We buy laboratory equipment by open tender for public research institutes and hospital laboratories. They measure the heat stability of protein solutions with hand-filled cells, and want a scanning calorimeter with a robot that loads samples from plates overnight.

1. Scan a sample against a reference from −10 to 130 °C, at up to 200 K/h, in rooms of 18 to 25 °C. House nitrogen at 4 bar, in 1/16 inch tube, is available to stop boiling.
2. Measure at least 0.11 mL and draw no more than 0.45 mL for a scan. Samples are salty buffers; cleaning is with detergent.
3. Hold at least 500 samples in 96-well plates to ANSI SLAS, up to 44 mm high, in air of 8 °C or colder. Dew and spills must run to waste.
4. Give the robot three other liquids of at least 80 mL each, and wash liquid from two 1 L GL45 bottles.
5. Fit a bench space 1,200 mm wide and 800 mm deep, under a shelf 800 mm above the bench.
6. Weigh no more than 35 kg in all, with no single lift over 12 kg.
7. Run from 230 V through standard IEC leads, and draw no more than 400 W.
8. No powered axis may push with more than 70 N. One key must stop all motion, whatever the controller does. A barrier along the front must bear 100 N from someone leaning on it.
9. Local technicians must be able to replace any station with hand tools, without taking the robot apart. Plates, bottles, tube fittings and plugs must be open standards, so that later tenders stay open.
10. We expect 100 systems a year. The works cost should stay under 12,000 euros each, and special tooling under 40,000 euros in total.
11. The maker is an instrument workshop that machines metal and works sheet. It has no moulding shop, and its tumbler takes pieces up to 300 mm long.

**Design reasoning**

**What has to fit on 1,200 mm of bench**

Five hundred samples mean six plates of 96 wells. Laid flat, three across and two deep with their narrow ends in front, they take 3 × 86 = 258 mm, or about 300 mm with insulated walls. Two plates in each of three drawers take a stack 194 mm wide. The whole system, from terminal to bottle shelf, then comes to 1,049 mm; the flat layout would bring it to about 1,155 mm, with 45 mm to spare, and would need a lid that the robot can open.

The stations stand in a row: stack, valve, reservoirs and wash wells, with the calorimeter under the valve to keep its lines short. From the outermost drawer grip to the wash wells the head must cover 646 mm, so X gets 700. A drawer opens by 215 mm, so Y gets 220. Z gets 270, which lifts the needle's foot to 276 mm, clear of a 44 mm plate in the top drawer at about 203 mm.

**One beam behind, no rail in front**

A bridge on two rails would put a rail before the drawers. A jointed arm needs about 420 mm of reach, where 0.1° of play moves the needle by 0.7 mm. I choose a single beam on two legs, with an arm that slides forward over the carriage and carries an upright head.

The head weighs about 1.9 kg, or 18.6 N. Fully forward, it hangs 297 mm ahead of the middle of the X rods: 5.5 N m. Over the 56 mm between the rods that makes 99 N, or about 50 N on each roller from the head alone. The rollers lie flat, so this loads them along their axes, and their play and life under it must be tested.

The carriage needs a slot along the beam's rear, and this costs stiffness in twist. The rear panel, screwed across the mouth of the lower room, partly closes that room into a tube again. The twist at the needle must be measured.

**Three racks, and a push under 70 N**

For 400 mm/s, a 10 mm screw of 5 mm lead would turn at 4,800 rev/min, and over 800 mm it whips at about 1,700. Belts would need a return and a tensioner on each axis. Racks let each motor ride with its carriage, and X and Y use the same type of motor and pinion.

- X moves about 3.5 kg. At 3 m/s² that is 10.5 N, plus friction. The motor gives 0.3 N m over a 10 mm pitch radius, rated at 28 N after losses.
- Y moves less, and also pulls a drawer off its 5 N catch.
- Z lifts 10 N of slide, plus 3 N to accelerate: 13 N and friction. It has 0.17 N m / 7 mm = 24 N.
- The plunger works in a 7.28 mm bore, so 12 bar is 50 N. Its M6 × 1 screw gives 40 N continuously and 50 N at peak.

Current limits hold the peaks to 55 N on X and Y and 40 N on Z. Without current, a sprung bolt drops into the Z rack within one tooth pitch, 3.1 mm. X and Y are level and need no brake.

**Drawers without motors**

Three drawer motors would add cables and cost in a damp, cold box. Instead, a magnet in the needle guide's heel takes a steel disc on the drawer's front, and Y does the pulling. I estimate 14 N of hold against the 5 N catch.

Foam lines the stack. One 40 mm Peltier element cools a plate at the rear, and a small fan behind each drawer blows that air over the samples. A ribbed tray leads dew to a drain.

**Cells that a syringe can flush**

Open cups would need drying between samples, so each cell is a through-flow capillary. At 1.5 mm bore, 1.5 turns of 7.5 mm radius are 71 mm long and hold 125 µL. Coiled, they fit a shield with a 28 mm bore. They are titanium, because hot chloride pits stainless steel. Fine risers of 0.6 mm bore lead out, to keep the fill small: 9.5 mm of plunger stroke draws 395 µL.

A thermopile lies between the two cells. The shield round them hangs from the jacket's lid alone, so no heat flows along it. Jacket, lid and shield weigh about 0.75 kg; at 200 K/h they take 0.75 × 900 × 0.056 = 38 W. Two 55 W heaters leave the rest for losses. A Peltier element under the jacket cools it. Heaters and element work in turn, which keeps the mains load down.

Water at 130 °C boils below 2.7 bar absolute. At rest the valve shuts both outlets and puts the 4 bar of nitrogen on both inlets.

**Tooling money goes into dies, not moulds**

At 100 a year a mould for one large cover could take much of the 40,000 euros. Beam, arm and head are 6063 extrusions: rod seats, rack channel and, in beam and arm, screw bosses come out of the die, and the shop saws, drills and, for the head's openings, mills. Dies are not exact, so each rod is glued into a vee while spreaders press it home. Shims on X and Z and eccentric rollers on Y set the pinions' mesh.

One sink profile serves both coolers, one rack profile all three axes, and one case both the robot's supply and the stack's. Slide, Y carriage and end caps are milled, panels are laser-cut, and the two shaped covers are sintered in PA12. Wash block, reservoir cups and port tray are machined from acetal. Motors, rollers, valve, syringe, fans, supplies and glassware are bought.

**Cables that roll**

A flat cable in each of beam, arm and head rolls in a loop of at least 10 mm radius, and no loop hangs outside. Each plugs in at both ends and is changed by itself.

**Hanging, building and reaching the parts**

Stations hook into two grooves under the beam, each clamp tightened by one screw. Assembly starts with rods, rack and carriage, then boards and rear panel. Stations, legs and end caps follow, then arm, head and slide. Supplies, calorimeter and glassware come last. The main boards slide out at the beam's ends.

The front guard is a 10 mm aluminium strip, 45 mm high, bent to an inner radius of 30 mm. With 100 N on a corner, 308 mm ahead of the first screw, the holed section sees 30.8 N m and about 11 MPa before stress concentration. About pads 152 mm ahead of the beam's front, that push would tip with 14.8 N m. The feet therefore reach under the guard, to pads at 286 mm, which leaves 1.4 N m. The inner pads stay, so that the robot doesn't stand on the feet's long ends.

**Check against the brief**

1. Range: 130 °C and 200 K/h are to be tested. −10 °C is missed in the warmest room: I estimate −9 °C at 25 °C and −11 °C at 22 °C. A longer heat sink must bring the missing 1 K; its length is to be worked out.
2. Volumes: met, 125 µL measured and 395 µL drawn. Salt and detergent: not shown. The steel capillaries and the valve's wetted parts must be tested in both.
3. Plates: met, 576 wells, with 45 mm of height for each plate. Air at 8 °C: to be tested; I estimate 6 °C in a 25 °C room. Drainage: met in part. The tray's floor falls by about 1 in 100 to the drain, whose bore lies at its lowest point; over a level floor, with the bore 1 mm higher, a film would stay. A drip from an open drawer falls on the bench: missed. Open drawers need a drained pan below. Its place is to be worked out, because the needle guide comes down to 6 mm over the bench there.
4. Liquids: met, three 100 mL reservoirs and two 1 L bottles.
5. Space: met, 1,049 × 691 × 688 mm, plus hoses behind. Lifting the slide out needs about 1.1 m of height, so the robot must first come out from under the shelf.
6. Mass: open. The calorimeter's case is of aluminium; in steel it would weigh 2 kg more. The stack's lid is hollow and its runner walls are 2.5 mm thick; a solid lid and 4 mm walls would add 0.9 kg. The model is estimated at 11.5 + 5 + 4 + 3 + 3 = 26.5 kg, perhaps 30.5 kg as built. What is still to come under 1, 3, 8 and 9 adds some 3.5 kg, most of it screen: 30.5 + 3.5 = 34 kg. That leaves only 1 kg for error, so the whole must be put on the scales. The heaviest lift, the bare robot without guard and screen, may come to 10 to 12 kg: to be weighed.
7. Power: met by estimate. Heaters 110 W, stack 76 W and robot about 50 W make some 240 W before supply losses; at 80 % efficiency that is 300 W of the 400 W allowed. IEC leads: met, with three C14 inlets.
8. Safety: steady push met. Downward, the slide's 10 N adds to Z's 40 N: 50 N in all. A limit of 59 N on Z would leave only 1 N to spare. The blow of a moving axis is open: at 400 mm/s, X carries 3.5 × 0.4² / 2 = 0.28 J. Its peak force must be measured, and the speed lowered if it passes 70 N. The stop key sets a latch that cuts and shorts all five motors without the controller: met. Barrier: met by estimate. A level push of 100 N at its middle would bend acrylic in by 35 mm, into the head's path. Aluminium bends by 35 × 3.2 / 70 = 1.6 mm, and the head's foremost part, the window's knob, stays 2 mm behind the guard. The 0.4 mm left is less than a bent strip may be out of true, so the knob must be made shorter. The push also rocks the robot back: 100 N × 0.265 m = 26.5 N m. About pads 176 mm behind the beam's front, the weight resists with only some 17 N m. The feet therefore carry further pads 150 mm behind these, where the 15 kg of robot and stack add 147 N × 0.15 m = 22 N m: 39 N m in all. There is no interlock, and even 50 N behind a needle can still pierce a hand. A clear screen at front and ends must keep hands out, with a switch on the stop key's latch; it costs open access during a run. How it opens for plates and bottles is to be worked out.
9. Service: met, with two nuisances. The valve drive comes down only after the calorimeter is drawn forward, and the stack must first be let down off its hangers. Open standards: met for plates, D-sub and mains plugs, and for the line ports of valve and gas tee, which are 10-32, as is usual for 1/16 inch tube; M4 would shut the common fittings out. Missed for three others. The cells' ports are M4 and their risers 2 mm thick, and the GL45 bottles need a GL14 side neck at the foot, because they feed by gravity. The risers must be of 1/16 inch tube, joined to the lines by standard unions; the room for these is to be checked. A small pump must draw from each bottle through a vented GL45 cap, its tube led clear of the arm, with the wash valves kept against siphoning. The round plugs follow no named standard yet: a coded type that several makers sell to one standard must be chosen.
10. Cost: not costed, and nor is the tooling; parts and dies must both be priced before release. Shared profiles, motors and cases, passive drawers and the absence of moulds serve it.
11. Workshop: met. Pieces such as slide, head, rear panel, stack sides and calorimeter cover are too long for the tumbler, and have their edges broken on the machine or by hand.

**Next**

The model that follows doesn't have these yet: the longer heat sink, the shorter window knob, the standard round plugs, the pan under open drawers, the screen with its switch, the cells' 1/16 inch risers with their unions, and the bottles' pumps. Release waits for all of them.

design.py (build123d, millimetres) builds the pieces and their assembly, and ends with product, the parts list, where each made piece names the folder of its shop programs. Its other words: bodies: what moves as one, the first standing still; joins: how the copies of a body hold; joints: a tree, each at 0 in the pose drawn; stops: copies that meet at the end of a range; couples: gears, screws, belts and cables; followers: pushed along until they touch; cables: drawn only; order: each copy with the way it comes from, and how far; show: about six seconds of the product at work; beside: lies by the product; window: a spring in windows of both bodies; in_place: wound, tied or threaded where it sits; yearly: how many are made in a year; spec: the ratings, loads, sizes and flows of such a product; drives: what moves each axis; tools: tool points with their payload; tolerances: datums, sizes and fits that matter, by piece. Part 1 of 7:

FILE: design.py
"""Capillary scanning calorimeter with its Cartesian syringe robot, cooled plate stack, valve and wash stations."""

import math
from functools import cache

from build123d import *


# ---- Screws
PITCH = {2: 0.4, 2.5: 0.45, 3: 0.5, 4: 0.7, 5: 0.8, 6: 1.0}
CLEARANCE = {2: 2.4, 2.5: 2.9, 3: 3.4, 4: 4.5, 5: 5.5, 6: 6.6}
COUNTERBORE = {2: 4.2, 2.5: 5, 3: 6, 4: 8}
CAP_HEAD = {2: (3.8, 1.5), 2.5: (4.5, 2), 3: (5.5, 2.5), 4: (7, 3)}  # ISO 4762: across, key
NUT = {3: (5.5, 2.4), 4: (7, 3.2), 5: (8, 4.7)}  # ISO 4032: across flats, high
CLINCH = {3: (4.2, 6.3, 1.5), 4: (5.4, 7.9, 2)}  # self-clinching nuts: hole, across, high
SUNK = 0.3  # a cap screw's head lies this far under the face
WAYS = {"+X": (1, 0, 0), "-X": (-1, 0, 0), "+Y": (0, 1, 0), "-Y": (0, -1, 0), "+Z": (0, 0, 1), "-Z": (0, 0, -1)}
PLAY, DIE_PLAY = 0.1, 0.3  # a side, in milled pockets and in extruded channels
SHOULDER, SHOULDER_HOLE = (5.6, 12), 6.2  # the plain part of a thumb screw
FLUID = (4.83, 0.794)  # 10-32 UNF, for the fittings of 1/16 inch tube: diameter and pitch

# ---- Drive parts that the axes share
MOTOR_D, MOTOR_BOSS, MOTOR_PCD, MOTOR_FLANGE = 22, 10, 17, 6
AXIS_MOTOR, VALVE_MOTOR, SLIDE_MOTOR, PLUNGER_MOTOR = (25, 35, 5), (31, 35, 5), (25, 24, 1.5), (19.5, 24, 1.5)  # lengths of gearhead, motor and encoder
SHAFT_D, SHAFT_L, SHAFT_FLAT = 4, 18, 1.5
MODULE, TEETH, FACE, HUB_D, HUB_L, BACKLASH = 1, 20, 6, 14, 6, 0.1
PITCH_R, TOOTH = MODULE * TEETH / 2, math.pi * MODULE
PINION_GAP = 0.5  # from the motor's flange
RACK_BACK, RACK_FOOT = 7, (9, 2.5)  # pitch line to back; the T-foot's width and height
RACK_SCREW_H = 2.8  # over its back; each rack is screwed at one end and free to grow at the other
LARGE_ROLLER = {"d": 17, "w": 8, "rod": 6, "reach": 10.5, "stud": 5}  # reach: from its axis to the rod's
SMALL_ROLLER = {"d": 13, "w": 6, "rod": 4, "reach": 7.5, "stud": 4}
SHIM = 0.6  # under each X and Z roller; chosen from 0.1 to 1.2 at assembly, so that the pinion has its backlash all along the rack
BUFFER = (8, 3)
HALL = (12, 8, 5.5)
HOME_MAGNET, CATCH_MAGNET, STRONG_MAGNET, ROD_MAGNET = (4, 2), (6, 3), (8, 4), (3, 6)
COUPLING_D, COUPLING_L, COUPLING_SCREWS = 12, 16, (4, 12)
FLAT_T, FLAT_PITCH, FLAT_W, FLAT_SLOT = 0.3, 0.5, 15.5, (5, 18)  # high-flex flat cables: their thickness and pitch, the way through a bush, a bush's slot
FLAT_CORES = {"X": 30, "Y": 16, "Z": 14}  # one cable to each axis, with a plug at both ends; each rolls at R10 or more
CLIP, CLIP_LIFT = (8, 2), 0.9  # length and height; a clip holds its flat cable this far off the wall

# ---- Beam; its frame lies at the middle of the lower front edge
BEAM_Z, BEAM_L, BEAM_D, BEAM_H, BEAM_WALL, CORNER_R = 273, 796, 80, 88, 3, 3
END = BEAM_L / 2
WEB = (29, 31.5)  # boards below, carriage above
REAR_SLOT = (51, 80)
GROOVES, GROOVE_MOUTH, GROOVE_LAND, GROOVE_UNDERCUT, GROOVE_DEEP = (17, 63), 8, 1, 3, 7
X_RODS, X_ROD_Z, X_RACK_Y, X_PINION_Z = (17, 73), 39 - SHIM, 8, 68
CAP_T, CAP_SCREWS = 16, [(y, z) for y in (5.5, 74.5) for z in (32, 83)]
CAP_POCKET, X_BUFFER_Y = (12, (32, 56), (26, 78)), 63  # the X cable's loop runs into the pocket
PANEL_L, PANEL_T, PANEL_Z, SOCKET_Z = 780, 1.5, (3, 35), 18.3
PANEL_SCREWS = [(x, BEAM_D, z) for x in (-370, -185, 0, 185, 370) for z in (6, 31.5)]
DSUB_PITCH = {9: 25, 15: 33.3}  # IEC 60807 shells E and A
DSUBS = {9: (330, 280, 225), 15: (110, 55, -140, -230)}  # terminal, serial, bus; two interfaces, two drives
ROUND_SOCKETS, FUSE_X, BUZZER_X = {"network": 175, "wash": 145, "power": -310}, -340, 195
KEY_ANGLES = {"power": 60, "wash": 100, "network": 140, "stack": 180}  # between a round connector's two keys: each plug fits its own kind of socket only
BOARD_T, MAIN_BOARD, BOARD_X, BOARD_LIFT = 1.6, (250, 56), (-165, 165), 8
MAIN_BOARD_HOLES = [(x, y) for x in (-118, 118) for y in (-9, 9)]
BOARD_Y, PLUG_ROW = 39, 24  # all plugs lie along the boards' rear edges, and go in level through the mouth behind the rear panel
MOTOR_PLUGS = {"supply": -106, "aux": -55, "valve": 15, "carriage": 68, "link": 113}
PROCESSOR_PLUGS = {"link": -115, "interface 2": -97, "interface 1": -45, "wash": -10, "network": 18, "bus": 70, "serial": 103, "terminal": 118}
CABLE_Y, WEB_HOLE_Y, WEB_HOLE_D, WEB_CLIP_X = 44, 43, 20, -20  # the flat cables' lane and their way through the web
KEY_HOLE = (20, X_RODS[1] - LARGE_ROLLER["reach"], 5.5)  # each eccentric roller is set over this hole, and its nut locked through the rear slot
LEG_X, LEG, FOOT_Y, FOOT_T, PAD = 377, (30, 60), (-300, 340), 10, (12, 2)
LEG_H, FOOT_PADS, TIE_NUT_SEAT = BEAM_Z - FOOT_T - PAD[1], (-286, -152, 176, 326), 6  # the outer pads keep the robot from tipping
GUARD_T, GUARD_Z, GUARD_Y, GUARD_R = 10, (-30, 15), (-300, 78), 30
GUARD_NOTCH, GUARD_NOTCH_R = (30, -18), 8  # the guard's ends pass over the terminal's stalk
GUARD_SCREWS = [(y, 5) for y in (8, 68)]

# ---- Carriage; its frame is the beam's, moved to the head's middle
HEAD_X, X_TRAVEL = -335, 700
X_PLATE = (90, (17.5, 69.5), (44, 52))
X_MOTOR = (25, X_PLATE[1][0] + MOTOR_FLANGE, X_PINION_Z)
X_FIXED = [(x, X_RODS[0] + LARGE_ROLLER["reach"], X_PLATE[2][0]) for x in (-35, 35)]
X_ECCENTRIC = [(x, X_RODS[1] - LARGE_ROLLER["reach"], X_PLATE[2][0]) for x in (-35, 35)]
X_HALL, X_CLIP = (-38, X_MOTOR[1], 66), (-40, CABLE_Y, X_PLATE[2][1])
X_MAGNET = (X_HALL[1] + 3, X_HALL[2])
BRACKET_W, BRACKET_T, BRACKET_Y, BRACKET_GAP = 24, 15, (30, 50), 2  # where its foot and its pad begin; its room round the beam
MOTOR_COVER, MOTOR_COVER_SCREWS = (46, (BEAM_D + BRACKET_GAP, 123), (33, 90)), [(y, 86) for y in (86, 93)]
MOTOR_POD = (41, 94, (53, 82))  # over the X motor's tail
BRACKET_FOOT, BRACKET_PINS = [(x, y) for x in (-6.5, 6.5) for y in (40, 58)], [(0, 33.5), (0, 65.5)]
BRACKET_PAD = [(x, y) for x in (-5, 5) for y in (57, 88)]
CARRIAGE_BOARD, CARRIAGE_BOARD_AT, CARRIAGE_BOARD_HOLES, BOARD_SPACER = (64, 23), (65, 66.5), [(-25, -6.5), (-3, -6.5)], (6, 3)  # on the bracket's left side
Y_PLATE = (52, (7, 121), (103, 109))
Y_ROLLER_X, Y_ROLLER_Y, Y_NUT_SUNK = 20, (18, 110), 2  # the rollers' nuts lie in notches, and pass under the arm's rack
Y_MOTOR = (0, 109, Y_PLATE[2][0])
Y_HALL, Y_CABLE = (-8, 14, Y_PLATE[2][1]), (-13.5, 89.5)
CARRIAGE_PLUGS = {"X cable": (CARRIAGE_BOARD_AT[0] - CABLE_Y, -6), "Y cable": (CARRIAGE_BOARD_AT[0] - Y_CABLE[1], 6), "X": (20, 6), "Y": (0, 6)}

# ---- Arm; its frame lies at the middle of the lower front edge
ARM_AT, ARM_W, ARM_H, ARM_L, ARM_WALL, ARM_SLOT, Y_RANGE = (HEAD_X, -4, 364), 66, 52, 350, 2.5, 34, (-2, 218)
ARM_FRONT_T, ARM_REAR_T = 6, 4
ARM_TUBE = (ARM_FRONT_T, ARM_L - ARM_REAR_T)
Y_PLATE_Z = BEAM_Z + Y_PLATE[2][0] - ARM_AT[2]
Y_ROD = (Y_ROLLER_X + SMALL_ROLLER["reach"], Y_PLATE_Z - 1 - SMALL_ROLLER["w"] / 2)
Y_RACK_Z = Y_PLATE_Z + MOTOR_FLANGE + PINION_GAP + HUB_L + FACE / 2
ARM_SCREWS = [(x, z) for x in (-29, 29) for z in (16.5, 47.5)]
HEAD_SCREWS, HEAD_PINS, CABLE_WINDOW = [(-12, 7), (12, 7), (-12, 45)], [(-23, 6.5), (23, 6.5)], ((-2, 17), (31, 43))
ARM_LANE, ARM_CLIP_Y, ARM_ROOF = -20.5, 190, ARM_H - ARM_WALL  # the Y cable hangs under the roof
Z_LANE, HOME_LANE = 9.5, 2.5  # the Z cable and the lead of the head's Hall switch, in the arm and up the head's back
ARM_BOARD, ARM_BOARD_AT, ARM_BOARD_HOLES = (46, 40), (-5, 32), [(16, -15), (-16, 15)]  # face down under the roof
ARM_PLUGS = {"Y cable": (ARM_BOARD_AT[0] - ARM_LANE, 14), "Z cable": (ARM_BOARD_AT[0] - Z_LANE, -14), "home": (ARM_BOARD_AT[0] - HOME_LANE, 2)}

# ---- Head; its frame lies at the middle of the lower rear edge
HEAD_AT, HEAD_W, HEAD_D, HEAD_H, HEAD_WALL, HEAD_BACK, HEAD_BEVEL, HEAD_CAP_T = (HEAD_X, ARM_AT[1], 256), 78, 60, 427, 2.5, 3, (7, 10), 5
ARM_RISE = ARM_AT[2] - HEAD_AT[2]
WINDOW_W, WINDOW_Z, WINDOW_R = 45, (13, 212), 10
PANE_W, PANE_T, PANE_Z, PANE_KNOB_D = 54, 2, (5, 219), 6
PANE_Y, PANE_KNOB_Z = -HEAD_D + HEAD_WALL, WINDOW_Z[0] + PANE_KNOB_D / 2
PANE_PAD, PANE_PAD_Z, PANE_GAP = (3, 0.8, 20), 112, 0.6  # two pads, squeezed into the gap behind the pane, hold it where it is left
HEAD_CAP_SCREWS, CAP_LUG = [(x, HEAD_H - 5) for x in (-25, 3)], (12, 5.5, 9)  # from behind
Z_RACK_X, Z_RACK_FROM, Z_RACK_BLANK, Z_TRAVEL = 26, 12, 11, 270
STOP_BAR, STOP_SCREWS, STOP_BUFFER_X = ((0, 19), 8.5, (1, 9)), [(4, 5), (14, 5)], 14.5
Z_HALL = (10, -17, HEAD_H)
GLUE_HOLE_Z = 248  # the rods are glued through a hole in each side
HEAD_CLIP_Z, HEAD_FOLD_Z = (360, 240), 385  # the Z cable runs up the back, crosses over the slide's cable guide and comes down the left side
ACCESS_Z, ACCESS_D = 275, 12  # each eccentric roller of the slide is set through this hole in the back

# ---- Slide; its frame lies at the middle of the lower front edge
SLIDE_AT, SLIDE_W, SLIDE_TIP_W, SLIDE_STEP, SLIDE_H, SLIDE_T = (HEAD_X, HEAD_AT[1] - 22, 65), 66, 55, 78, 307, 10
NEEDLE_Y = -16
CABLE_GUIDE, CABLE_GUIDE_SCREWS, SLIDE_CABLE = ((-12, -4), 8, (145, 290.5)), (217, 275), (-4, 292)  # the Z cable rolls on edge, between this bar and the head's left side
SLIDE_RELIEF, RELIEF_DEEP = [(-SLIDE_W / 2, 149), (-22, 149), (-9, 163), (-9, 190), (-SLIDE_W / 2, 190)], 0.6
SLIDE_EDGE_SCREWS = [(SLIDE_W / 2, SLIDE_T / 2, z) for z in (143, 155)]
Z_ROLLER_X, Z_ROLLER_Z, NUT_NOTCH = 27, (203, 297), (12, 4)  # the eccentric rollers' nuts lie under the slide's back
Z_ROD = (Z_ROLLER_X + SMALL_ROLLER["reach"], SLIDE_AT[1] - HEAD_AT[1] - SHIM - 1 - SMALL_ROLLER["w"] / 2)
Z_TEETH, Z_SHIFT, Z_HUB, Z_FLANGE, Z_SHAFT_L = 14, 0.3, (11, 5), 3, 14
Z_PITCH_R = MODULE * Z_TEETH / 2
Z_MOTOR = (19, HEAD_AT[1] - HEAD_BACK - RACK_BACK - Z_PITCH_R - Z_SHIFT * MODULE - SLIDE_AT[1], SLIDE_H + 20)
Z_MOUNT_Y, Z_MOUNT_FOOT, Z_MOUNT_H, Z_MOUNT_SCREWS = (-8, 14), 5, 38, [(-6, 5), (6, 5)]
Z_STOP = (16.5, SLIDE_T, HEAD_AT[2] + STOP_BAR[2][1] + BUFFER[1] + CAP_HEAD[4][0] / 2 - SLIDE_AT[2])
BRAKE_AT, BRAKE, BRAKE_STROKE = (25, Z_MOTOR[2] - 34 * TOOTH), (14, 28, 16), 2.4  # without current, a spring pushes its bolt into the Z rack
BRAKE_BOLT_D, BRAKE_CORE, BRAKE_CORE_Y = 3, (7, 14), -24
BRAKE_SCREWS = [(BRAKE_AT[0] + 4 * s, BRAKE_AT[1] + 5 * s) for s in (-1, 1)]
SCREW_Y, SCREW_Z, PLUNGER_TRAVEL = -5, (103, 215), 60
NUT_W, NUT_Z, NUT_HORN, NUT_FRONT, GROOVE_FROM, GROOVE_DEPTH = 18, (107, 127), 10, -10.5, 101, 3
BLOCK_Z, BLOCK_W, BLOCK_H, BAY = NUT_Z[1] + NUT_HORN + PLUNGER_TRAVEL, 26, 12, (7, 286)  # the bay's depth and top
BAY_W, BAY_BAND = BLOCK_W + PLAY, 0.02  # its walls, and the flanks of bearing block and motor plate, are each finished within the band
BEARING, BEARING_FLANGE, BEARING_SEAT = (4, 9, 4), (10.3, 1), 8.99  # F684
PLUNGER_MOTOR_Z = BLOCK_Z + BLOCK_H + 25
BAY_SEATS = (BLOCK_Z + BLOCK_H / 2, PLUNGER_MOTOR_Z - MOTOR_FLANGE / 2)  # the middles of bearing block and motor plate
BAY_SCREWS = [(x, z) for x in (-9, 9) for z in BAY_SEATS]
GRIP_Z, GRIP_FRONT, GRIP_SCREWS, BUTTON_Z = (100, 130), -24, [(-5.5, 118), (5.5, 118)], (104, 106)
HOLDER_W, HOLDER_T, HOLDER_Z, LEDGES, LEDGE_FRONT = 40, 5, (3, 90), ((30, 37), (76, 90)), -21
HOLDER_PINS, HOLDER_MAGNETS, HOLDER_KNOB = [(-10, 7), (10, 7)], [(6, 33), (7, 70), (7, 81)], (9, 60)
HOLDER_PIN, HOLDER_PIN_REACH = (3, 6), 1.4  # the pins only just enter the slide, so that the holder can be tipped off
BARREL_D, BARREL_BORE, BARREL_Z, FLANGE_T, NEEDLE = 10, 7.28, (5, 82), 3, (0.72, 57)  # 2.5 mL over 60
NEEDLE_HUB = 4
GUIDE_ROD_D, GUIDE_SLOT, GUIDE_COVER = 3, 3.1, (48, 3, 60)
GUIDE_Y = SLIDE_T - GUIDE_COVER[1] - GUIDE_SLOT / 2
GUIDE_X, UPPER_X, GUIDE_TRAVEL, UPPER_TRAVEL = 19.5, -5, 41, 29
GUIDE_ROD_Z, UPPER_ROD_Z, FOOT_Z, UPPER_Z = (-52, 72), (-36, 66), (-59, -53, -47, -42), (-37, -34, -29)
FOOT_CUP, COLLAR_POCKET = (8.6, -57), (10.5, 7.5)  # the needle's tip hangs free in the cup; the pocket keys the upper guide's collar
COVER_SCREWS = [(x, z) for x in (-12, 12) for z in (18, 48)]
PULLEY, PULLEY_W, CORD_X = (3, 7), 4.5, -30
SOLENOID, SOLENOID_SCREWS, SOLENOID_PIN = ((-32, -12), (-14, 0), (92, 129)), [(-28, 116), (-17, 124)], (-24, 99)
CORD_EYE_Z = 86
GUIDE_HALL, SENSOR_ROD_TOP = (26, 0, 122), 118  # its magnet leaves the switch when the guide lands
LOCK_STROKE, LOCK_CORE, LOCK_ROOM = 4, (5, 6), (-12, -2)
HEAD_BOARD, HEAD_BOARD_Z, HEAD_BOARD_HOLES, HEAD_BOARD_LIFT = (44, 56), 258, [(-17.5, 0), (17.5, 0)], 20
HEAD_PLUGS = {"cable": (SLIDE_CABLE[0], 22), "z": (-9, 10), "plunger": (9, 10), "lock": (-14, -22), "guide": (0, -22), "brake": (14, -22)}

# ---- Terminal; its frame lies at the middle of the lower front edge
TERMINAL_X, TERMINAL_LEAN, TERMINAL_W, TERMINAL_H, TERMINAL_D, CHEEK_T = -505, 6, 103, 178, 25, 3
TERMINAL_FACE, TERMINAL_BACK, TERMINAL_BOARD_Y = (1.5, 3.5), (21, 23), 11
CHEEK_SCREWS = [(16, 5), (16, 173)]
DISPLAY_W, DISPLAY_Z, KEY = 65, (88, 159), 16
KEYS = [(19.5 * (k - 1.5), 70) for k in range(4)] + [(-32, 45), (32, 45)]
DIAL_D, DIAL_T, DIAL_Z, ENTER_D = 40, 11, 40, 14
TERMINAL_BOARD, TERMINAL_BOARD_Z = (92, 160), 89.3
TERMINAL_BOARD_HOLES = [(x, y) for x in (-41, 41) for y in (-75.5, 75.5)]
STALK_D, STALK_L, STALK_AT, STALK_IN_TERMINAL = 12, 100, (BEAM_D / 2, 246), (52, 66)
STALK_BLOCK_X, STALK_SCREWS, TERMINAL_CABLE = (14, 44), (21, 37), (-20, 50)
STALK_THREAD, BACK_SET = 10, (0, sum(TERMINAL_BACK) / 2, 0)  # a set screw takes up the back's play

# ---- Module clamp, in the beam's frame
CLAMP_W, CLAMP_Y, CLAMP_H, JAW_W, JAW_H, JAW_SCREW_Z = 22, (7, 73), 18, 12, 11, -6
CLAMP_HOLES, CLAMP_SIDE_HOLES, CLAMP_SIDE_Z = (39, 48), (29, 68), -13
HOOK_W, HOOK_LIP, HOOK_H, JAW_HEEL = GROOVE_MOUTH - 0.4, 1.5, 3, (3, 2)  # with the jaw slack, both hooks pass up through the grooves' mouths

# ---- Plate stack; its frame lies at the middle of the lower front edge
STACK_AT, STACK_W, STACK_H, STACK_D = (-244, 0, 2), 194, 222, 330
SHELL_T, FLOOR_T, STACK_FACE_T, STACK_BOARD_T, COLD_PLATE_T = 1.5, 2, 3, 10, 6
SIDE_FOAM_T, FLOOR_FOAM_T, LID_FOAM_T, BACK_FOAM_T, FRONT_FOAM_T = 15, 12, 10, 10, 10
STACK_IN, LID_Z = STACK_W - 2 * SHELL_T, STACK_H - STACK_BOARD_T
LINING_W, DRIP_Z = STACK_IN - 2 * SIDE_FOAM_T, (FLOOR_T + FLOOR_FOAM_T, 22)
RUNNER_Y, RUNNER_Z = (STACK_FACE_T + STACK_BOARD_T, STACK_D - STACK_BOARD_T - BACK_FOAM_T - COLD_PLATE_T), (DRIP_Z[1] + 0.2, LID_Z - LID_FOAM_T)
RUNNER_T, RUNNER_RIB, RUNNER_SCREWS = 2.5, (4, 2.5), [(x, z) for x in (-74.5, 74.5) for z in (46, 198)]
RUNNER_PLAY, RUNNER_GAPS, OPENING_ROOM = 0.5, (0.05, 0.55), 1  # beside, under and over a tray; it bears in its runners alone, and clears frame and face
DRIP_WALL, DRIP_END, DRAIN, DRAIN_PIPE = 1.5, 4, (-50, DRIP_Z[0] + 3.5), (5, 4, 26)  # dew and spills run off to the rear
DRIP_CHANNELS, DRIP_RIB, DRIP_GUTTER, DRIP_R = 4, 3, 24, 5.5  # ribs stiffen the floor, and end at a gutter that joins the channels to the drain
DRIP_FALL = (4, 1.4, 0.1)  # the floor's height over the drain's bore: at the front, at the gutter's ends and before the drain
STACK_LID = (14, 3)  # the hollow lid's rim and skin
SHELL_FRONT, SHELL_REAR, SHELL_LID = [(8, 11), (8, 141)], [(STACK_D - 5, 50 + 78 * k) for k in range(3)], [(y, LID_Z + 5) for y in (85, STACK_D - 30)]
FLOOR_FRONT, FLOOR_REAR = ([(x, y) for x in (-70, 70)] for y in (8, STACK_D - 5))
HANGER_T, HANGER_Y, HANGER_FOOT, HANGER_SCREWS = 3, (12, 73), LID_Z - 12, [(y, LID_Z - 5.5) for y in (19, 66)]  # into clinch nuts in the sides
DRAWER_Z, DRAWER_TRAVEL = [31 + 64 * k for k in range(3)], 215
TRAY_W, TRAY_L, TRAY_T, TRAY_EARS = 146, RUNNER_Y[1] - 0.5, 8, (172, 9)  # the ears take the front's screws
FRONT_W, FRONT_Z, FRONT_T, DISC_X, DISC, DISC_SUNK, DIMPLE_X = 182, (-17, 44), 10, 81, (15, 3), 1.5, 60
WELL_PLATE, WELL_PITCH, PLATE_Y, NEST = (127.76, 85.48, 27), 9, (51, 140), 6  # ANSI SLAS 1 and 4
NEST_R, PLATE_WAY = 1.55, (134, 43)  # for the standard's sharpest corner, R1.6, and for deep-well plates 44.4 high
FOAM_SEAT, FOAM_SEAT_DEEP, FOAM_SQUEEZE = ((-65.5, 65.5), (4.5, 41.5)), 4, 0.3  # in the back of a drawer's front
DRAWER_STOP = (63, RUNNER_Y[0] + DRAWER_TRAVEL + 2, TRAY_T / 2)  # backed out through the plates' way, it lets the drawer come out in front
PELTIER, COOLER_Z, CATCH_X = (40, 4), 110, 50
COOLER_WINDOW, SINK_LIFT = (112, 92), 0.5  # the heat sink bears on the element alone
SINK_W, SINK_L, STACK_SINK_L, SINK_BASE, SINK_H, SINK_SCREW_X = 120, 100, 170, 8, 30, 30
SINK_FINS, SINK_FIN_T, SINK_FIN_PITCH = 21, 1.5, 5  # one is left out at each screw
SINK_SIDE, COWL_H = (-60, 60), 58
FAN, FAN_PITCH = (80, 25), 71.5
GRILLE_D, GRILLE_BARS, GRILLE_BAR, GRILLE_PITCH, GRILLE_TIE = 76, 8, 2, 8.5, 4  # as wide as the fan's throat
INNER_FAN, INNER_FAN_PITCH, INNER_FAN_LIFT = (35, 10), 29, 20  # one behind each drawer blows the cold air over its plates
INNER_FAN_Z = [z + TRAY_T / 2 + 2 + INNER_FAN[0] / 2 for z in DRAWER_Z]
STACK_CABLE, PROBE, PROBE_Y = (69, 145), (4, 16), sum(PLATE_Y) / 2  # the thermostat's probe hangs in the air beside the middle drawer's plates
BACK_SPACER = (8, BACK_FOAM_T)
LEAD_WAY, PROTECTOR, PROTECTORS_X = (84, COOLER_Z - 14), (15, 7, 3.5), (31.5, 58.5)  # one on the heat sink, one on the cold plate

# ---- Supply and thermostat; their frames lie at the middle of the lower front edge
BOXES_AT, BOX_W, BOX_H, BOX_L, BOX_R, BOX_WALL, BOX_PANEL, BOX_FOOT = ((-62, -10, 3), (-62, -14, 76)), 134, 70, 215, 6, 2, 3, (12, 3)
BOX_SCREWS = [(x, z) for x in (-62, 62) for z in (5, 65)]
BOX_FEET = [(x, y, 0) for x in (-50, 50) for y in (20, 195)]
SUPPLY, SUPPLY_Y, SUPPLY_SCREWS = (97, 129, 30), 136, (-35, 35)
SUPPLY_SOCKETS, SUPPLY_LAMP, THERMOSTAT_Z = [(0, 20), (29, 20)], (-31, 16), 36
THERMOSTAT, THERMOSTAT_CUT = (78, 35, 64), (71, 29)
BOX_INLET, BOX_OUTLET, BOX_EARTH, INLET_CUT, INLET_PITCH = (-25, 50), (35, 50), (12, 50), (27.5, 32), 40  # IEC 60320 C14 with a fuse drawer
EARTH_LAND, TOOTHED = (10, 0.2), {3: (6, 0.6), 4: (8, 0.8)}  # bare metal under an earth stud; DIN 6798 A washers, as they lie pressed
RESISTOR = (2.5, 6.5)

# ---- Valve drive; its frame lies on the valve's axis, in the front face
VALVE_AT, DRIVE_W, DRIVE_Z, DRIVE_L, DRIVE_PLATE, DRIVE_TOP, DRIVE_SKIN = (78, -14, 195), 60, (-27, 60), 110, 8, 4, 1
DRIVE_HOLES, DRIVE_TOP_X, DRIVE_SIDE_Z = [(x, z) for x in (-23.5, 23.5) for z in (-19, 26)], 23, (-15, 44)
COLLAR_FLANGE, COLLAR_D, COLLAR_L, COLLAR_SCREW_X, COLLAR_SET, SPIGOT = (44, 4), 28, 26, 18.5, 22.5, (19, 7)
COLLAR_PILOT = (24, DRIVE_PLATE - MOTOR_FLANGE)  # bored in line with the motor's seat
VALVE_D, VALVE_L, NOSE, VALVE_TURN, VALVE_PIN = 32, 41, (22, 23), 90, (2.5, 6)  # the rotor's pin meets a stop in each position
NEEDLE_PORTS = [(x, -34, 15) for x in (-9, 9)]
# The valve's line ports: two to waste, inlet and outlet of the rear cell and of the front cell, and nitrogen.
# Turned, it opens each cell from its needle port to its waste line. At rest, for the scan, it shuts both outlets and puts 4 bar of nitrogen on both inlets.
LINE_PORT_Y, LINE_PORTS = -58, (150, 190, 30, 350, 310, 230, 270)

# ---- Calorimeter; its frame lies at the middle of the cover's lower front edge
CALORIMETER_AT, CASE_W, CASE_H, CASE_L, CASE_T, CASE_R, CHASSIS_T, CHASSIS_H = (128, -164, 12), 200, 152, 424, 1.2, 7, 1.5, 20
CASE_IN = CASE_W - 2 * CASE_T
BEZEL_TOP, BEZEL_SIDE, BEZEL_MID, CREASE_Z, BEZEL_WALL = 6, 18, 27, 97, 4
RIBS, RIB, POWER_LAMP = (13, 25, 37), (5, 2), (58, 118)
BEZEL_SCREWS = [(-80, 9), (80, 9)]
AIR_INLET = (104, 40)  # under the middle of the heat sink, so that the air leaves through both halves of its fins
CASE_SCREWS, CASE_REAR_SCREWS = [(y, 12) for y in (35, 210, 380)], [(CASE_L - 11, 40), (CASE_L - 11, 125)]
CASE_FEET, CASE_FOOT = [(x, y, 0) for x in (-78, 78) for y in (40, 390)], (20, 12)
PORT_Y, WELL, WELL_R, WELL_DEEP, GASKET_T = 63.5, (95, 90), 12, 10, 2
GASKET_GAP, LOCK_WASHER_T = 1.5, 0.9
JACKET_D, JACKET_H, JACKET_ROOM, JACKET_LID = 76, 66, (46, 47), 6
SHIELD_D, SHIELD_H, SHIELD_ROOM = 42, 45, (28, 42)
JACKET_NEST, SLEEVE_T, SLEEVE_BORE = 1, 10, 74  # the Peltier element lies in the nest; the sleeve is stretched on
JACKET_Z = CHASSIS_T + SINK_H + PELTIER[1] - JACKET_NEST
NECK_Z = (JACKET_Z + JACKET_H + JACKET_LID, CASE_H - WELL_DEEP)
PORT_D, PORT_H, PORT_RECESS, PORT_THREAD = 25, 9, (23, 1), 4.1
FERRULE_SEAT = PORT_H - PORT_RECESS[1] - PORT_THREAD - 2 * PITCH[4]  # the flat floor of a fitting's hole
NECK_PIN, NECK_PIN_AT = (2, 10), (0, 9)  # one at each end of the neck takes the torque of the fittings
CELL_D, CELL_BORE, CELL_R, CELL_TURNS, CELL_PITCH, CELL_DEEP = 2, 1.5, 7.5, 1.5, 2.1, 31  # a coil holds 125 microlitres
CELL_L, RISER_BORE, LINE_BORE = CELL_DEEP + JACKET_LID / 2, 0.6, 0.5  # each stem ends in the lid and goes on as a fine riser: 340 microlitres from valve to valve
CELL_Y, CORE_L, PILE, CELL_HEATER, CELL_PROBE = 2.2, 5.6, (9, 2), (8, 1), (4, 1.6)
STEMS = [(s * x, s * y) for s in (1, -1) for x, y in ((-CELL_R, CELL_Y), (CELL_R, CELL_Y + CELL_TURNS * CELL_PITCH))]  # inlet and outlet, rear cell first
CELL_Z = JACKET_Z + JACKET_H - CELL_DEEP
FITTING_Z, FITTING_THREAD, FERRULE_L = PORT_H + 0.5, 4.5, 3  # a fitting's collar stands clear, so that its ferrule takes all the thrust
RISER_L = NECK_Z[1] + 2 + FERRULE_SEAT + FERRULE_L - CELL_Z - CELL_L
COIL_AT, COIL_TURNS, COIL_SPREAD = (-3, -118, 73), 6, (0.3, 0.3, 0, 0.7, 1, 1, 0.7, 0)  # spare tube at the calorimeter's left; its turns come together at two ties
TIE, TIE_BORE, TIE_HEAD, TIE_TAIL = (2.5, 1), 6.5, 4.5, 50
CASE_SUPPLY, AMPLIFIER, AMPLIFIER_AT = (30, 315), (120, 80), (-20, 185)
AMPLIFIER_PLUGS = {"supply": (35, 33), "fan": (-40, 34), "serial": (0, 34), "peltier": (30, -33), "probe": (10, -34), "cells": (-15, -34), "heater": (44, -33), "lamp": (52, -5)}
AMPLIFIER_HOLES = [(x, y) for x in (-55, 55) for y in (-35, 35)]
CASE_FAN, CASE_INLET, CASE_SERIAL, CASE_EARTH = (-35, 90), (55, 60), (55, 110), (55, 85)

# ---- Solvent and wash stations; their frames lie on the bench under the beam's front face
JARS_X, WASH_X, JAR_BAR_Z, WASH_BAR_Z = 267, 341, 158, 144
BAR, POST, POST_BLOCK = (30, 10), (12, 22), ((0, 60), 15)
JAR_BAR_Y, WASH_BAR_Y = (-268, 60), (-92, 300)
JARS_Y, JAR_D, CUP = [-55 - 86 * k for k in range(3)], 76, (84, 23, 9)
RING_CORD, RING_SEAT = 2, (79.6, 1.5)  # the ring seals nothing: squeezed by a tenth, it steadies a jar that lifts out with about 40 N
WASH_Y, WASH_H, WELLS_Y, WASTE_Y, WASH_LID = (-171, -62), 26, (-143, -121), -103, (20, (-165, -73), 6)
WASH_SCREWS, WASH_FIX_Y, WASH_PLATE_Y, WASH_DROP = (-158, -81), -69, (-158, -109), 20
WASH_STANDOFFS = [(x, sum(WELLS_Y) / 2) for x in (-11, 11)]
SHELF_X, SHELF_Y, SHELF_T, SHELF_SCREWS = (-13, 151), (138, 362), 6, (200, 280)
BOTTLES, BOTTLE_D, BOTTLE_H = [(87, 198), (87, 302)], 101, 225  # ISO 4796, 1 L with a GL45 neck
SIDE_NECK, SIDE_NECK_Z = (14, 14), 16  # GL14
TAP_D, TAP_L, TAP_PLUG, FEED_THREAD, FEED_FITTING_L = 14, 18, (7, 6), 6, 17  # a stopcock on each bottle, and a screwed fitting at each end of its tube
PIN_D, PIN_H, PIN_R = 8, 62, 55
TEE, TEE_D, TEE_X, TEE_Z, TEE_SCREW_X, TEE_LEVER, TEE_THROW = (3, 172), 16, (-12, 22), 14, 16, (2.5, 25), 56
SHELF_PINS = [(x + PIN_R * math.cos(math.radians(a)), y + PIN_R * math.sin(math.radians(a))) for x, y in BOTTLES for a in (0, 130, 230)]


# ---- Features. They act on the part or sketch that is being built. A way names the side that a hole is entered from.

def both(width, middle=0):
    return middle - width / 2, middle + width / 2


def on_x(x, points):
    return [(x, y, z) for y, z in points]


def on_y(y, points):
    return [(x, y, z) for x, z in points]


def on_z(z, points):
    return [(x, y, z) for x, y in points]


def facing(way, points):
    """Places whose z points that way."""
    turn = {"+X": (0, 90, 0), "-X": (0, -90, 0), "+Y": (-90, 0, 0), "-Y": (90, 0, 0), "+Z": (0, 0, 0), "-Z": (180, 0, 0)}[way]
    return [Location(point, turn) for point in points]


def tap_drill(size):
    return round(size - PITCH[size], 2)


def rect(us, vs, r=0, mode=Mode.ADD):
    with Locations((sum(us) / 2, sum(vs) / 2)):
        size = abs(us[1] - us[0]), abs(vs[1] - vs[0])
        RectangleRounded(*size, r, mode=mode) if r else Rectangle(*size, mode=mode)


def discs(points, d, mode=Mode.ADD):
    with Locations(*points):
        Circle(d / 2, mode=mode)


def shape(points, mode=Mode.ADD):
    area = sum(a[0] * b[1] - b[0] * a[1] for a, b in zip(points, points[1:] + points[:1]))
    Polygon(*(points if area > 0 else points[::-1]), align=None, mode=mode)


def drawn_out(sketch, axis, span, mode=Mode.ADD):
    """Extrudes a sketch in (y, z), (x, z) or (x, y) along X, Y or Z."""
    plane = {"X": Plane.YZ.offset(min(span)), "Y": Plane.XZ.offset(-max(span)), "Z": Plane.XY.offset(min(span))}[axis]
    extrude(plane * sketch, amount=abs(span[1] - span[0]), dir=plane.z_dir, mode=mode)


def block(xs, ys, zs, r=0, axis="Z", mode=Mode.ADD):
    """A block whose edges along the axis are rounded."""
    us, vs, span = {"X": (ys, zs, xs), "Y": (xs, zs, ys), "Z": (xs, ys, zs)}[axis]
    with BuildSketch(mode=Mode.PRIVATE) as outline:
        rect(us, vs, r)
    drawn_out(outline.sketch, axis, span, mode)


def pocket(xs, ys, zs, r=0, axis="Z"):
    block(xs, ys, zs, r, axis, Mode.SUBTRACT)


def boss(way, points, d, height):
    with Locations(*facing(way, points)):
        Cylinder(d / 2, height, align=(Align.CENTER, Align.CENTER, Align.MIN))


def bore(way, points, d, depth):
    with Locations(*facing(way, points)):
        Cylinder(d / 2, depth, align=(Align.CENTER, Align.CENTER, Align.MAX), mode=Mode.SUBTRACT)


def tapped(way, points, size, depth):
    """A blind thread, drilled two pitches deeper."""
    bore(way, points, size, depth)
    bore(way, points, tap_drill(size), depth + 2 * PITCH[size])


def countersink(way, points, d):
    with Locations(*facing(way, points)):
        Cone(0.4, d / 2, d / 2 - 0.4, align=(Align.CENTER, Align.CENTER, Align.MAX), mode=Mode.SUBTRACT)


def screw_holes(way, points, size, depth, head=None):
    """Clearance holes; head: "cone" for ISO 10642, "cap" for a sunk ISO 4762."""
    bore(way, points, CLEARANCE[size], depth)
    if head == "cone":
        countersink(way, points, 2.24 * size)
    if head == "cap":
        bore(way, points, COUNTERBORE[size], size + SUNK)


def turned(outside, inside=(), mode=Mode.ADD):
    """A body of revolution about Z; both lists are (diameter, z) from the top down."""
    top, bottom = outside[0][1], outside[-1][1]
    if not inside:
        core = [(0, bottom), (0, top)]
    else:
        core = [(0, bottom), (0, inside[-1][1])] * (inside[-1][1] > bottom) + list(inside[::-1])
    with BuildSketch(Plane.XZ, mode=Mode.PRIVATE) as half:
        shape([(d / 2, z) for d, z in [*outside, *core]])
    revolve(half.sketch, Axis.Z, mode=mode)


def bevelled(d, top, bottom, by=0.4):
    """The outline of a round with both edges broken."""
    return [(d - 2 * by, top), (d, top - by), (d, bottom + by), (d - 2 * by, bottom)]


def channel_profile(width, base, tip, t, r):
    """A U of sheet: the outside of its floor lies at base, its flanges end at tip."""
    s = math.copysign(1, tip - base)
    with BuildSketch(mode=Mode.PRIVATE) as section:
        rect(both(width), (base, tip + s * 60), r + t)
        rect(both(width - 2 * t), (base + s * t, tip + s * 60), r, Mode.SUBTRACT)
        rect(both(width + 2), (tip, tip + s * 61), mode=Mode.SUBTRACT)
    return section.sketch


def board_holes(seat, holes, height=0):
    """Places on the axes of a board's holes, this far over its underside."""
    return [seat * Pos(x, y, height) for x, y in holes]


def positions(places):
    return [tuple(place.position) for place in places]


def motor_screws(place):
    """The three places on a motor's flange, seen from its shaft."""
    return [place * Rot(0, 0, a) * Pos(0, MOTOR_PCD / 2, 0) for a in (0, 120, 240)]


def motor_seat(way, place, flange=MOTOR_FLANGE, head="cap"):
    """Pilot bore and three sunk screw holes, for a motor whose face lies at the place and whose shaft points that way."""
    far = place * Pos(0, 0, flange)
    bore(way, [tuple(far.position)], MOTOR_BOSS, flange)
    screw_holes(way, [tuple(p.position) for p in motor_screws(far)], 2.5, flange, head)


def flat_slot(at, zs):
    """For a flat cable's bush, upright, with its length along y."""
    pocket(both(FLAT_SLOT[0], at[0]), both(FLAT_SLOT[1], at[1]), zs, 2)


def d_shell(width, high, r, up=1):
    """The outline of a D-sub shell, whose flanks lean 10 degrees."""
    x, y = width / 2 - r, high / 2 - r
    narrow = x - 2 * y * math.tan(math.radians(10))
    with BuildSketch(mode=Mode.PRIVATE) as outline:
        shape([(x, up * y), (-x, up * y), (-narrow, -up * y), (narrow, -up * y)])
        offset(amount=r)
    return outline.sketch


def rack_channel(along, across):
    """The T-channel of a rack, in a sketch; along and across turn a point (height above the rack's back, offset from its middle) into the sketch's."""
    corner = lambda h0, h1, half: shape([across(along(h), w) for h, w in ((h0, -half), (h0, half), (h1, half), (h1, -half))], mode)
    mode = Mode.ADD
    corner(-2.5, RACK_FOOT[1] + 2, RACK_FOOT[0] / 2 + 2.1)
    mode = Mode.SUBTRACT
    corner(-PLAY, RACK_FOOT[1] + DIE_PLAY, RACK_FOOT[0] / 2 + DIE_PLAY)
    corner(0, RACK_BACK, FACE / 2 + DIE_PLAY)


def rod_seats(rods, d):
    """In a sketch: two open seats that face each other, each with a vee of two lands that places its rod.
    The rods are glued while spreaders press them into the vees."""
    with BuildSketch(mode=Mode.PRIVATE) as seat:
        Circle(d / 2 + DIE_PLAY)
        with Locations(Location((d * math.sqrt(2) / 2 - 0.03, 0), 45)):
            Rectangle(2 * d, 2 * d, mode=Mode.INTERSECT)
    for at, turn in zip(rods, (0, 180)):
        add(Location(at, turn) * seat.sketch, mode=Mode.SUBTRACT)


def involute_outline(count=TEETH, shift=0):
    """A pinion's teeth; the first lies on +x."""
    pitch, angle = MODULE * count / 2, math.radians(20)
    base, tip, root = pitch * math.cos(angle), pitch + (1 + shift) * MODULE, pitch - (1.25 - shift) * MODULE
    involute = lambda r: math.tan(math.acos(min(base / r, 1))) - math.acos(min(base / r, 1))
    half = lambda r: (TOOTH / 2 + 2 * shift * MODULE * math.tan(angle) - BACKLASH) / (2 * pitch) + involute(pitch) - involute(r)
    radii = [base + (tip - base) * k / 4 for k in range(5)]
    with BuildSketch(mode=Mode.PRIVATE) as teeth:
        with BuildLine():
            for k in range(count):
                at = lambda r, s, n=k: (r * math.cos(2 * math.pi * n / count + s * half(r)), r * math.sin(2 * math.pi * n / count + s * half(r)))
                Line(at(root, -1), at(base, -1))
                Spline(*[at(r, -1) for r in radii])
                Line(at(tip, -1), at(tip, 1))
                Spline(*[at(r, 1) for r in radii[::-1]])
                Polyline(at(base, 1), at(root, 1), at(root, -1, k + 1))
        make_face()
    return teeth.sketch


# ---- Frames and the places of the motors in them (z along the shaft)

BEAM, CARRIAGE, ARM, HEAD, SLIDE = Pos(0, 0, BEAM_Z), Pos(HEAD_X, 0, BEAM_Z), Pos(ARM_AT), Pos(HEAD_AT), Pos(SLIDE_AT)
STACK, VALVE, CASE, JARS, WASH = Pos(STACK_AT), Pos(VALVE_AT), Pos(CALORIMETER_AT), Pos(JARS_X, 0, 0), Pos(WASH_X, 0, 0)
SUPPLY_BOX, THERMOSTAT_BOX = (Pos(at) for at in BOXES_AT)
TERMINAL = Pos(TERMINAL_X, *STALK_AT) * Rot(-TERMINAL_LEAN, 0, 0) * Pos(0, -STALK_IN_TERMINAL[0], -STALK_IN_TERMINAL[1])
X_SEAT = Location(X_MOTOR, (90, 0, 0))
Y_SEAT = Location(Y_MOTOR, (0, 0, 180))
Z_SEAT = Location(Z_MOTOR, (0, 90, 180))
PLUNGER_SEAT = Location((0, SCREW_Y, PLUNGER_MOTOR_Z), (180, 0, 180))
VALVE_SEAT = Location((0, DRIVE_PLATE, 0), (90, 0, 0))
PINION_OUT = Pos(0, 0, MOTOR_FLANGE + PINION_GAP)  # hub first
Z_SHAFT = Z_SEAT * Rot(0, 0, -90)
Z_PINION = Z_SHAFT * Pos(0, 0, Z_FLANGE + PINION_GAP + FACE + Z_HUB[1]) * Rot(180, 0, 0)  # teeth first
PINION_SCREW, Z_PINION_SCREW = (Location((SHAFT_FLAT + length, 0, hub / 2), (0, 90, 0)) for length, hub in ((5, HUB_L), (4, Z_HUB[1])))
CARRIAGE_BOARD_SEAT = Plane((-BRACKET_W / 2 - BOARD_SPACER[1], *CARRIAGE_BOARD_AT), WAYS["-Y"], WAYS["-X"]).location
ARM_BOARD_SEAT = Location((*ARM_BOARD_AT, ARM_ROOF - BOARD_LIFT), (0, 180, 0))


# ---- Beam, legs and guard

def groove_outline(y, under, top, bottom):
    """A dovetail under the beam, or what lies in it."""
    half = GROOVE_MOUTH / 2
    side = [(half, bottom), (half, GROOVE_LAND), (half + under, GROOVE_LAND + under), (half + under, top)]
    return [(y + u, v) for u, v in side] + [(y - u, v) for u, v in side[::-1]]

@cache
def beam_profile():
    inner, rod, roof = (BEAM_WALL, BEAM_D - BEAM_WALL), LARGE_ROLLER["rod"], GROOVE_DEEP + 2.5
    with BuildSketch() as section:
        rect((0, BEAM_D), (0, BEAM_H), CORNER_R)
        rect(inner, (BEAM_WALL, WEB[0]), 1, Mode.SUBTRACT)
        rect(inner, (WEB[1], BEAM_H - BEAM_WALL), 1, Mode.SUBTRACT)
        rect((BEAM_WALL, GROOVES[0] + 9.5), (0, roof))  # roofs of the clamp grooves
        rect((GROOVES[1] - 9.5, inner[1]), (0, roof))
        rect((X_RODS[0] - 5.5, X_RODS[0] + 1), (WEB[0], X_ROD_Z + 4.8))  # rod seats
        rect((X_RODS[1] - 1, BEAM_D), (WEB[0] - 2, X_ROD_Z + 4.8))
        discs(CAP_SCREWS, 7)
        rack_channel(lambda h: X_PINION_Z - PITCH_R - RACK_BACK + h, lambda z, w: (X_RACK_Y + w, z))
        rect((inner[1] - 5, BEAM_D), REAR_SLOT, mode=Mode.SUBTRACT)
        rect((inner[1] - 5, BEAM_D), (roof, WEB[0] - 2), mode=Mode.SUBTRACT)  # mouth of the board room
        rect((BEAM_D - PANEL_T, BEAM_D), (-1, PANEL_Z[1] + 0.2), mode=Mode.SUBTRACT)
        rod_seats([(y, X_ROD_Z) for y in X_RODS], rod)
        for y in GROOVES:
            shape(groove_outline(y, GROOVE_UNDERCUT, GROOVE_DEEP, 0), Mode.SUBTRACT)
    return section.sketch


def board_posts(z):
    return [(at + x, BOARD_Y + y, z) for at in BOARD_X for x, y in MAIN_BOARD_HOLES]


@cache
def make_beam():
    with BuildPart() as beam:
        drawn_out(beam_profile(), "X", both(BEAM_L))
        tapped("-X", on_x(-END, CAP_SCREWS), 3, 9)
        tapped("+X", on_x(END, CAP_SCREWS), 3, 9)
        tapped("+Y", [(x, y - PANEL_T, z) for x, y, z in PANEL_SCREWS], 3, 4.2)
        screw_holes("-Z", board_posts(0), 3, BEAM_WALL, "cone")
        bore("-Z", [(0, WEB_HOLE_Y, 0)], WEB_HOLE_D, WEB[1])
        bore("-Z", [(*KEY_HOLE[:2], 0)], KEY_HOLE[2], WEB[1])
    return beam.part


@cache
def make_right_cap():
    with BuildPart() as cap:
        block((0, CAP_T), (0, BEAM_D), (0, BEAM_H), CORNER_R, "X")
        pocket((CAP_T - GUARD_T, CAP_T), (0, BEAM_D), (0, GUARD_Z[1]))  # rebate for the guard
        chamfer(cap.faces().sort_by(Axis.X)[-1].edges(), 1.2)
        pocket((0, CAP_POCKET[0]), *CAP_POCKET[1:], 5.5, "X")
        screw_holes("+X", on_x(CAP_T, CAP_SCREWS), 3, CAP_T, "cap")
        bore("-X", on_x(0, GUARD_SCREWS), 4, CAP_T - GUARD_T)
        bore("-X", on_x(0, [X_MAGNET]), HOME_MAGNET[0] + 0.1, HOME_MAGNET[1])
    return cap.part


X_RACK_SCREW = (X_RACK_Y, X_PINION_Z - PITCH_R - RACK_BACK + RACK_SCREW_H)


@cache
def make_left_cap():
    with BuildPart() as cap:
        add(mirror(make_right_cap(), Plane.YZ, mode=Mode.PRIVATE))
        screw_holes("-X", on_x(-CAP_T, [X_RACK_SCREW]), 3, CAP_T, "cap")
    return cap.part


def dsub_screws(x, poles):
    return [x - DSUB_PITCH[poles] / 2, x + DSUB_PITCH[poles] / 2]


def dsub_seat(x, z, poles, ys):
    """The cut-out of IEC 60807: 20.5 or 28.8 by 11.4."""
    drawn_out(Pos(x, z) * d_shell(DSUB_PITCH[poles] - 4.5, 11.4, 2.8), "Y", ys, Mode.SUBTRACT)
    bore("+Y", [(at, ys[1], z) for at in dsub_screws(x, poles)], 3.2, ys[1] - ys[0])


@cache
def make_rear_panel():
    ys = (BEAM_D - PANEL_T, BEAM_D)
    with BuildPart() as panel:
        block(both(PANEL_L), ys, PANEL_Z, 1.5, "Y")
        screw_holes("+Y", PANEL_SCREWS, 3, PANEL_T)
        bore("+Y", [(x, BEAM_D, SOCKET_Z) for x in (*ROUND_SOCKETS.values(), FUSE_X)], 12.2, PANEL_T)
        for k in range(-2, 3):
            pocket(both(2.5, BUZZER_X + 4 * k), ys, both(17, SOCKET_Z), 1.2, "Y")  # slots for the buzzer
        for poles, places in DSUBS.items():
            for x in places:
                dsub_seat(x, SOCKET_Z, poles, ys)
    return panel.part


TIE_RODS, LEG_STALK_Z = [(0, y - BEAM_D / 2) for y in GROOVES], STALK_AT[1] - FOOT_T - PAD[1]


@cache
def leg_profile():
    with BuildSketch() as section:
        RectangleRounded(*LEG, CORNER_R)
        RectangleRounded(LEG[0] - 5, LEG[1] - 5, 1, mode=Mode.SUBTRACT)
        discs(TIE_RODS, 10.5)
        rect((-LEG[0] / 2, -LEG[0] / 2 + STALK_THREAD), both(12))  # pad for the terminal's stalk
        discs(TIE_RODS, CLEARANCE[5], Mode.SUBTRACT)
    return section.sketch


@cache
def make_leg():
    with BuildPart() as leg:
        drawn_out(leg_profile(), "Z", (0, LEG_H))
        bore("-X", [(-LEG[0] / 2, 0, LEG_STALK_Z)], 6, STALK_THREAD)
        screw_holes("-X", [(-LEG[0] / 2, 0, LEG_STALK_Z)], 6, 1.8)  # room for the thread's run-out
    return leg.part


@cache
def make_foot():
    nuts = [(0, y, 0) for y in GROOVES]
    with BuildPart() as foot:
        block(both(LEG[0]), FOOT_Y, (0, FOOT_T), 4)
        chamfer(foot.faces().sort_by(Axis.Z)[-1].edges(), 0.8)
        screw_holes("-Z", nuts, 5, FOOT_T)
        bore("-Z", nuts, 13, TIE_NUT_SEAT)
    return foot.part


@cache
def make_guard():
    width = BEAM_L + 2 * CAP_T
    with BuildPart() as guard:
        drawn_out(channel_profile(width, *GUARD_Y, GUARD_T, GUARD_R), "Z", GUARD_Z)
        pocket(both(width), (GUARD_NOTCH[0], GUARD_Y[1] + 20), (GUARD_Z[0] - 20, GUARD_NOTCH[1]), GUARD_NOTCH_R, "X")
        for way, x in zip(("-X", "+X"), both(width)):
            screw_holes(way, on_x(x, GUARD_SCREWS), 4, GUARD_T)
    return guard.part


def hook_outline(y, side):
    """The hook that takes one lip of the groove at y."""
    lip, foot = y + side * GROOVE_MOUTH / 2, -3
    face = [(-DIE_PLAY, foot), (-DIE_PLAY, GROOVE_LAND - DIE_PLAY), (HOOK_LIP, GROOVE_LAND + HOOK_LIP), (HOOK_LIP, HOOK_H)]
    return [(lip + side * u, v) for u, v in face + [(HOOK_LIP - HOOK_W, HOOK_H), (HOOK_LIP - HOOK_W, foot)]]


JAW_BACK = GROOVES[0] + GROOVE_MOUTH / 2
JAW_SEAT, HOOK_SHIFT = JAW_BACK + JAW_HEEL[0], HOOK_LIP + 0.2


@cache
def clamp_profile():
    lip = GROOVES[1] - GROOVE_MOUTH / 2
    with BuildSketch() as section:
        rect(CLAMP_Y, (-CLAMP_H, 0), 0.8)
        rect((lip - 4, lip + DIE_PLAY), (-2, 4), 1.6, Mode.SUBTRACT)  # room for the cutter on both sides of the hook
        rect((lip + HOOK_W - HOOK_LIP, lip + HOOK_W + 2), (-2, 4), 1.6, Mode.SUBTRACT)
        shape(hook_outline(GROOVES[1], -1))
    return section.sketch


@cache
def make_clamp():
    with BuildPart() as clamp:
        drawn_out(clamp_profile(), "X", both(CLAMP_W))
        floor = -JAW_H - HOOK_H - 0.2
        pocket(both(JAW_W + 0.4), (0, JAW_SEAT), (floor, 0), 3.05)
        pocket(both(JAW_W + 6.2), (JAW_SEAT - 6.2, JAW_SEAT), (floor, 0), 3.05)  # leaves a flat for the jaw's heel
        tapped("-Y", [(0, JAW_SEAT, JAW_SCREW_Z)], 4, 8.5)
        screw_holes("+Z", [(0, y, 0) for y in CLAMP_HOLES], 4, CLAMP_H, "cap")
        bore("+X", [(CLAMP_W / 2, y, CLAMP_SIDE_Z) for y in CLAMP_SIDE_HOLES], 4, CLAMP_W)
    return clamp.part


@cache
def jaw_profile():
    """Its hook bears first; then it tips onto its heel, so that a third of the screw's force reaches the hook: 1.2 kN at 2.9 N m."""
    with BuildSketch() as section:
        rect((CLAMP_Y[0], JAW_BACK - DIE_PLAY), (-JAW_H, -0.5))
        rect((CLAMP_Y[0], JAW_SEAT - DIE_PLAY), (-JAW_H, JAW_HEEL[1] - JAW_H))
        shape(hook_outline(GROOVES[0], 1))
    return section.sketch


@cache
def make_clamp_jaw():
    with BuildPart() as jaw:
        drawn_out(jaw_profile(), "X", both(JAW_W))
        screw_holes("-Y", [(0, CLAMP_Y[0], JAW_SCREW_Z)], 4, JAW_BACK - DIE_PLAY - CLAMP_Y[0], "cap")
    return jaw.part


# ---- Racks, pinion and carriages

@cache
def rack_profile():
    with BuildSketch() as section:
        rect(both(RACK_FOOT[0]), (0, RACK_FOOT[1]))
        rect(both(FACE), (0, RACK_BACK + MODULE))
    return section.sketch


def rack_gaps(length, mesh, start):
    """The middles of the gaps from start on; one lies at mesh, under a tooth of the pinion. They run out at the end, so that the pinion rolls on."""
    first = mesh - math.floor((mesh - start) / TOOTH) * TOOTH
    return [first + k * TOOTH for k in range(int((length + MODULE - first) / TOOTH) + 1)]


def rack(length, mesh, start):
    """Along x from 0, teeth up."""
    flank = lambda h: TOOTH / 4 + h * math.tan(math.radians(20))
    depths = (-1.25 * MODULE, 1.5 * MODULE)
    with BuildPart() as bar:
        drawn_out(rack_profile(), "X", (0, length))
        with BuildSketch(mode=Mode.PRIVATE) as gaps:
            with Locations(*[(x, RACK_BACK) for x in rack_gaps(length, mesh, start)]):
                shape([(flank(h), h) for h in depths] + [(-flank(h), h) for h in depths[::-1]])
        drawn_out(gaps.sketch, "Y", both(RACK_FOOT[0]), Mode.SUBTRACT)
    return bar.part


Y_RACK_FROM = ARM_TUBE[0] + 1
RACKS = {"X": (BEAM_L - 2, END + HEAD_X + X_MOTOR[0], -MODULE), "Y": (ARM_TUBE[1] - Y_RACK_FROM, Y_MOTOR[1] - ARM_AT[1] - Y_RACK_FROM, -MODULE),
         "Z": (HEAD_H - 1 - Z_RACK_FROM, SLIDE_AT[2] + Z_MOTOR[2] - HEAD_AT[2] - Z_RACK_FROM, Z_RACK_BLANK)}  # length, where the pinion meshes, where the teeth start
Y_RACK_SCREW, Z_RACK_SCREW = (PITCH_R + RACK_BACK - RACK_SCREW_H, Y_RACK_Z), (Z_RACK_X, Z_RACK_FROM + Z_RACK_BLANK / 2)


@cache
def make_x_rack():
    with BuildPart() as bar:
        add(rack(*RACKS["X"]))
        tapped("-X", [(0, 0, RACK_SCREW_H)], 3, 8.5)
    return bar.part


@cache
def make_y_rack():
    with BuildPart() as bar:
        add(rack(*RACKS["Y"]))
        tapped("+X", [(RACKS["Y"][0], 0, RACK_SCREW_H)], 2.5, 8)
    return bar.part


@cache
def make_z_rack():
    with BuildPart() as bar:
        add(rack(*RACKS["Z"]))
        bore("-Z", [(Z_RACK_BLANK / 2, 0, 0)], 3, RACK_BACK + MODULE)
    return bar.part


def pinion_blank(tip_r, hub_d, hub_l):
    return [(2 * tip_r, hub_l + FACE), (2 * tip_r, hub_l), (hub_d, hub_l), (hub_d, 0.4), (hub_d - 0.8, 0)]


PINION_BLANK, Z_PINION_BLANK = pinion_blank(PITCH_R + MODULE, HUB_D, HUB_L), pinion_blank(Z_PITCH_R + (1 + Z_SHIFT) * MODULE, *Z_HUB)


def pinion(blank, teeth):
    hub_d, hub_l = blank[2]
    with BuildPart() as gear:
        turned(blank[2:])
        drawn_out(teeth, "Z", (hub_l, hub_l + FACE))
        bore("-Z", [(0, 0, 0)], SHAFT_D + 0.02, hub_l + FACE)
        countersink("-Z", [(0, 0, 0)], SHAFT_D + 0.6)
        bore("+X", [(hub_d / 2, 0, hub_l / 2)], 3, hub_d / 2)  # set screw on the shaft's flat
    return gear.part


@cache
def make_pinion():
    return pinion(PINION_BLANK, involute_outline())


@cache
def make_z_pinion():
    return pinion(Z_PINION_BLANK, involute_outline(Z_TEETH, Z_SHIFT))


@cache
def x_carriage_profile():
    _, ys, zs = X_PLATE
    with BuildSketch() as section:
        rect(ys, zs, 0.8)
        rect((ys[0], X_MOTOR[1]), (zs[0], X_PINION_Z + 13), 0.8)
    return section.sketch


@cache
def make_x_carriage():
    length, _, (under, top) = X_PLATE
    with BuildPart() as carriage:
        drawn_out(x_carriage_profile(), "X", both(length))
        motor_seat("-Y", X_SEAT)
        bore("-Z", X_FIXED, LARGE_ROLLER["stud"], top - under)
        bore("-Z", X_ECCENTRIC, LARGE_ROLLER["stud"] + 0.1, top - under)
        screw_holes("-Z", on_z(under, BRACKET_FOOT), 4, top - under, "cap")
        bore("+Y", [X_HALL], 2.5, MOTOR_FLANGE)
        bore("+Z", on_z(top, BRACKET_PINS), 2.98, top - under)
    return carriage.part
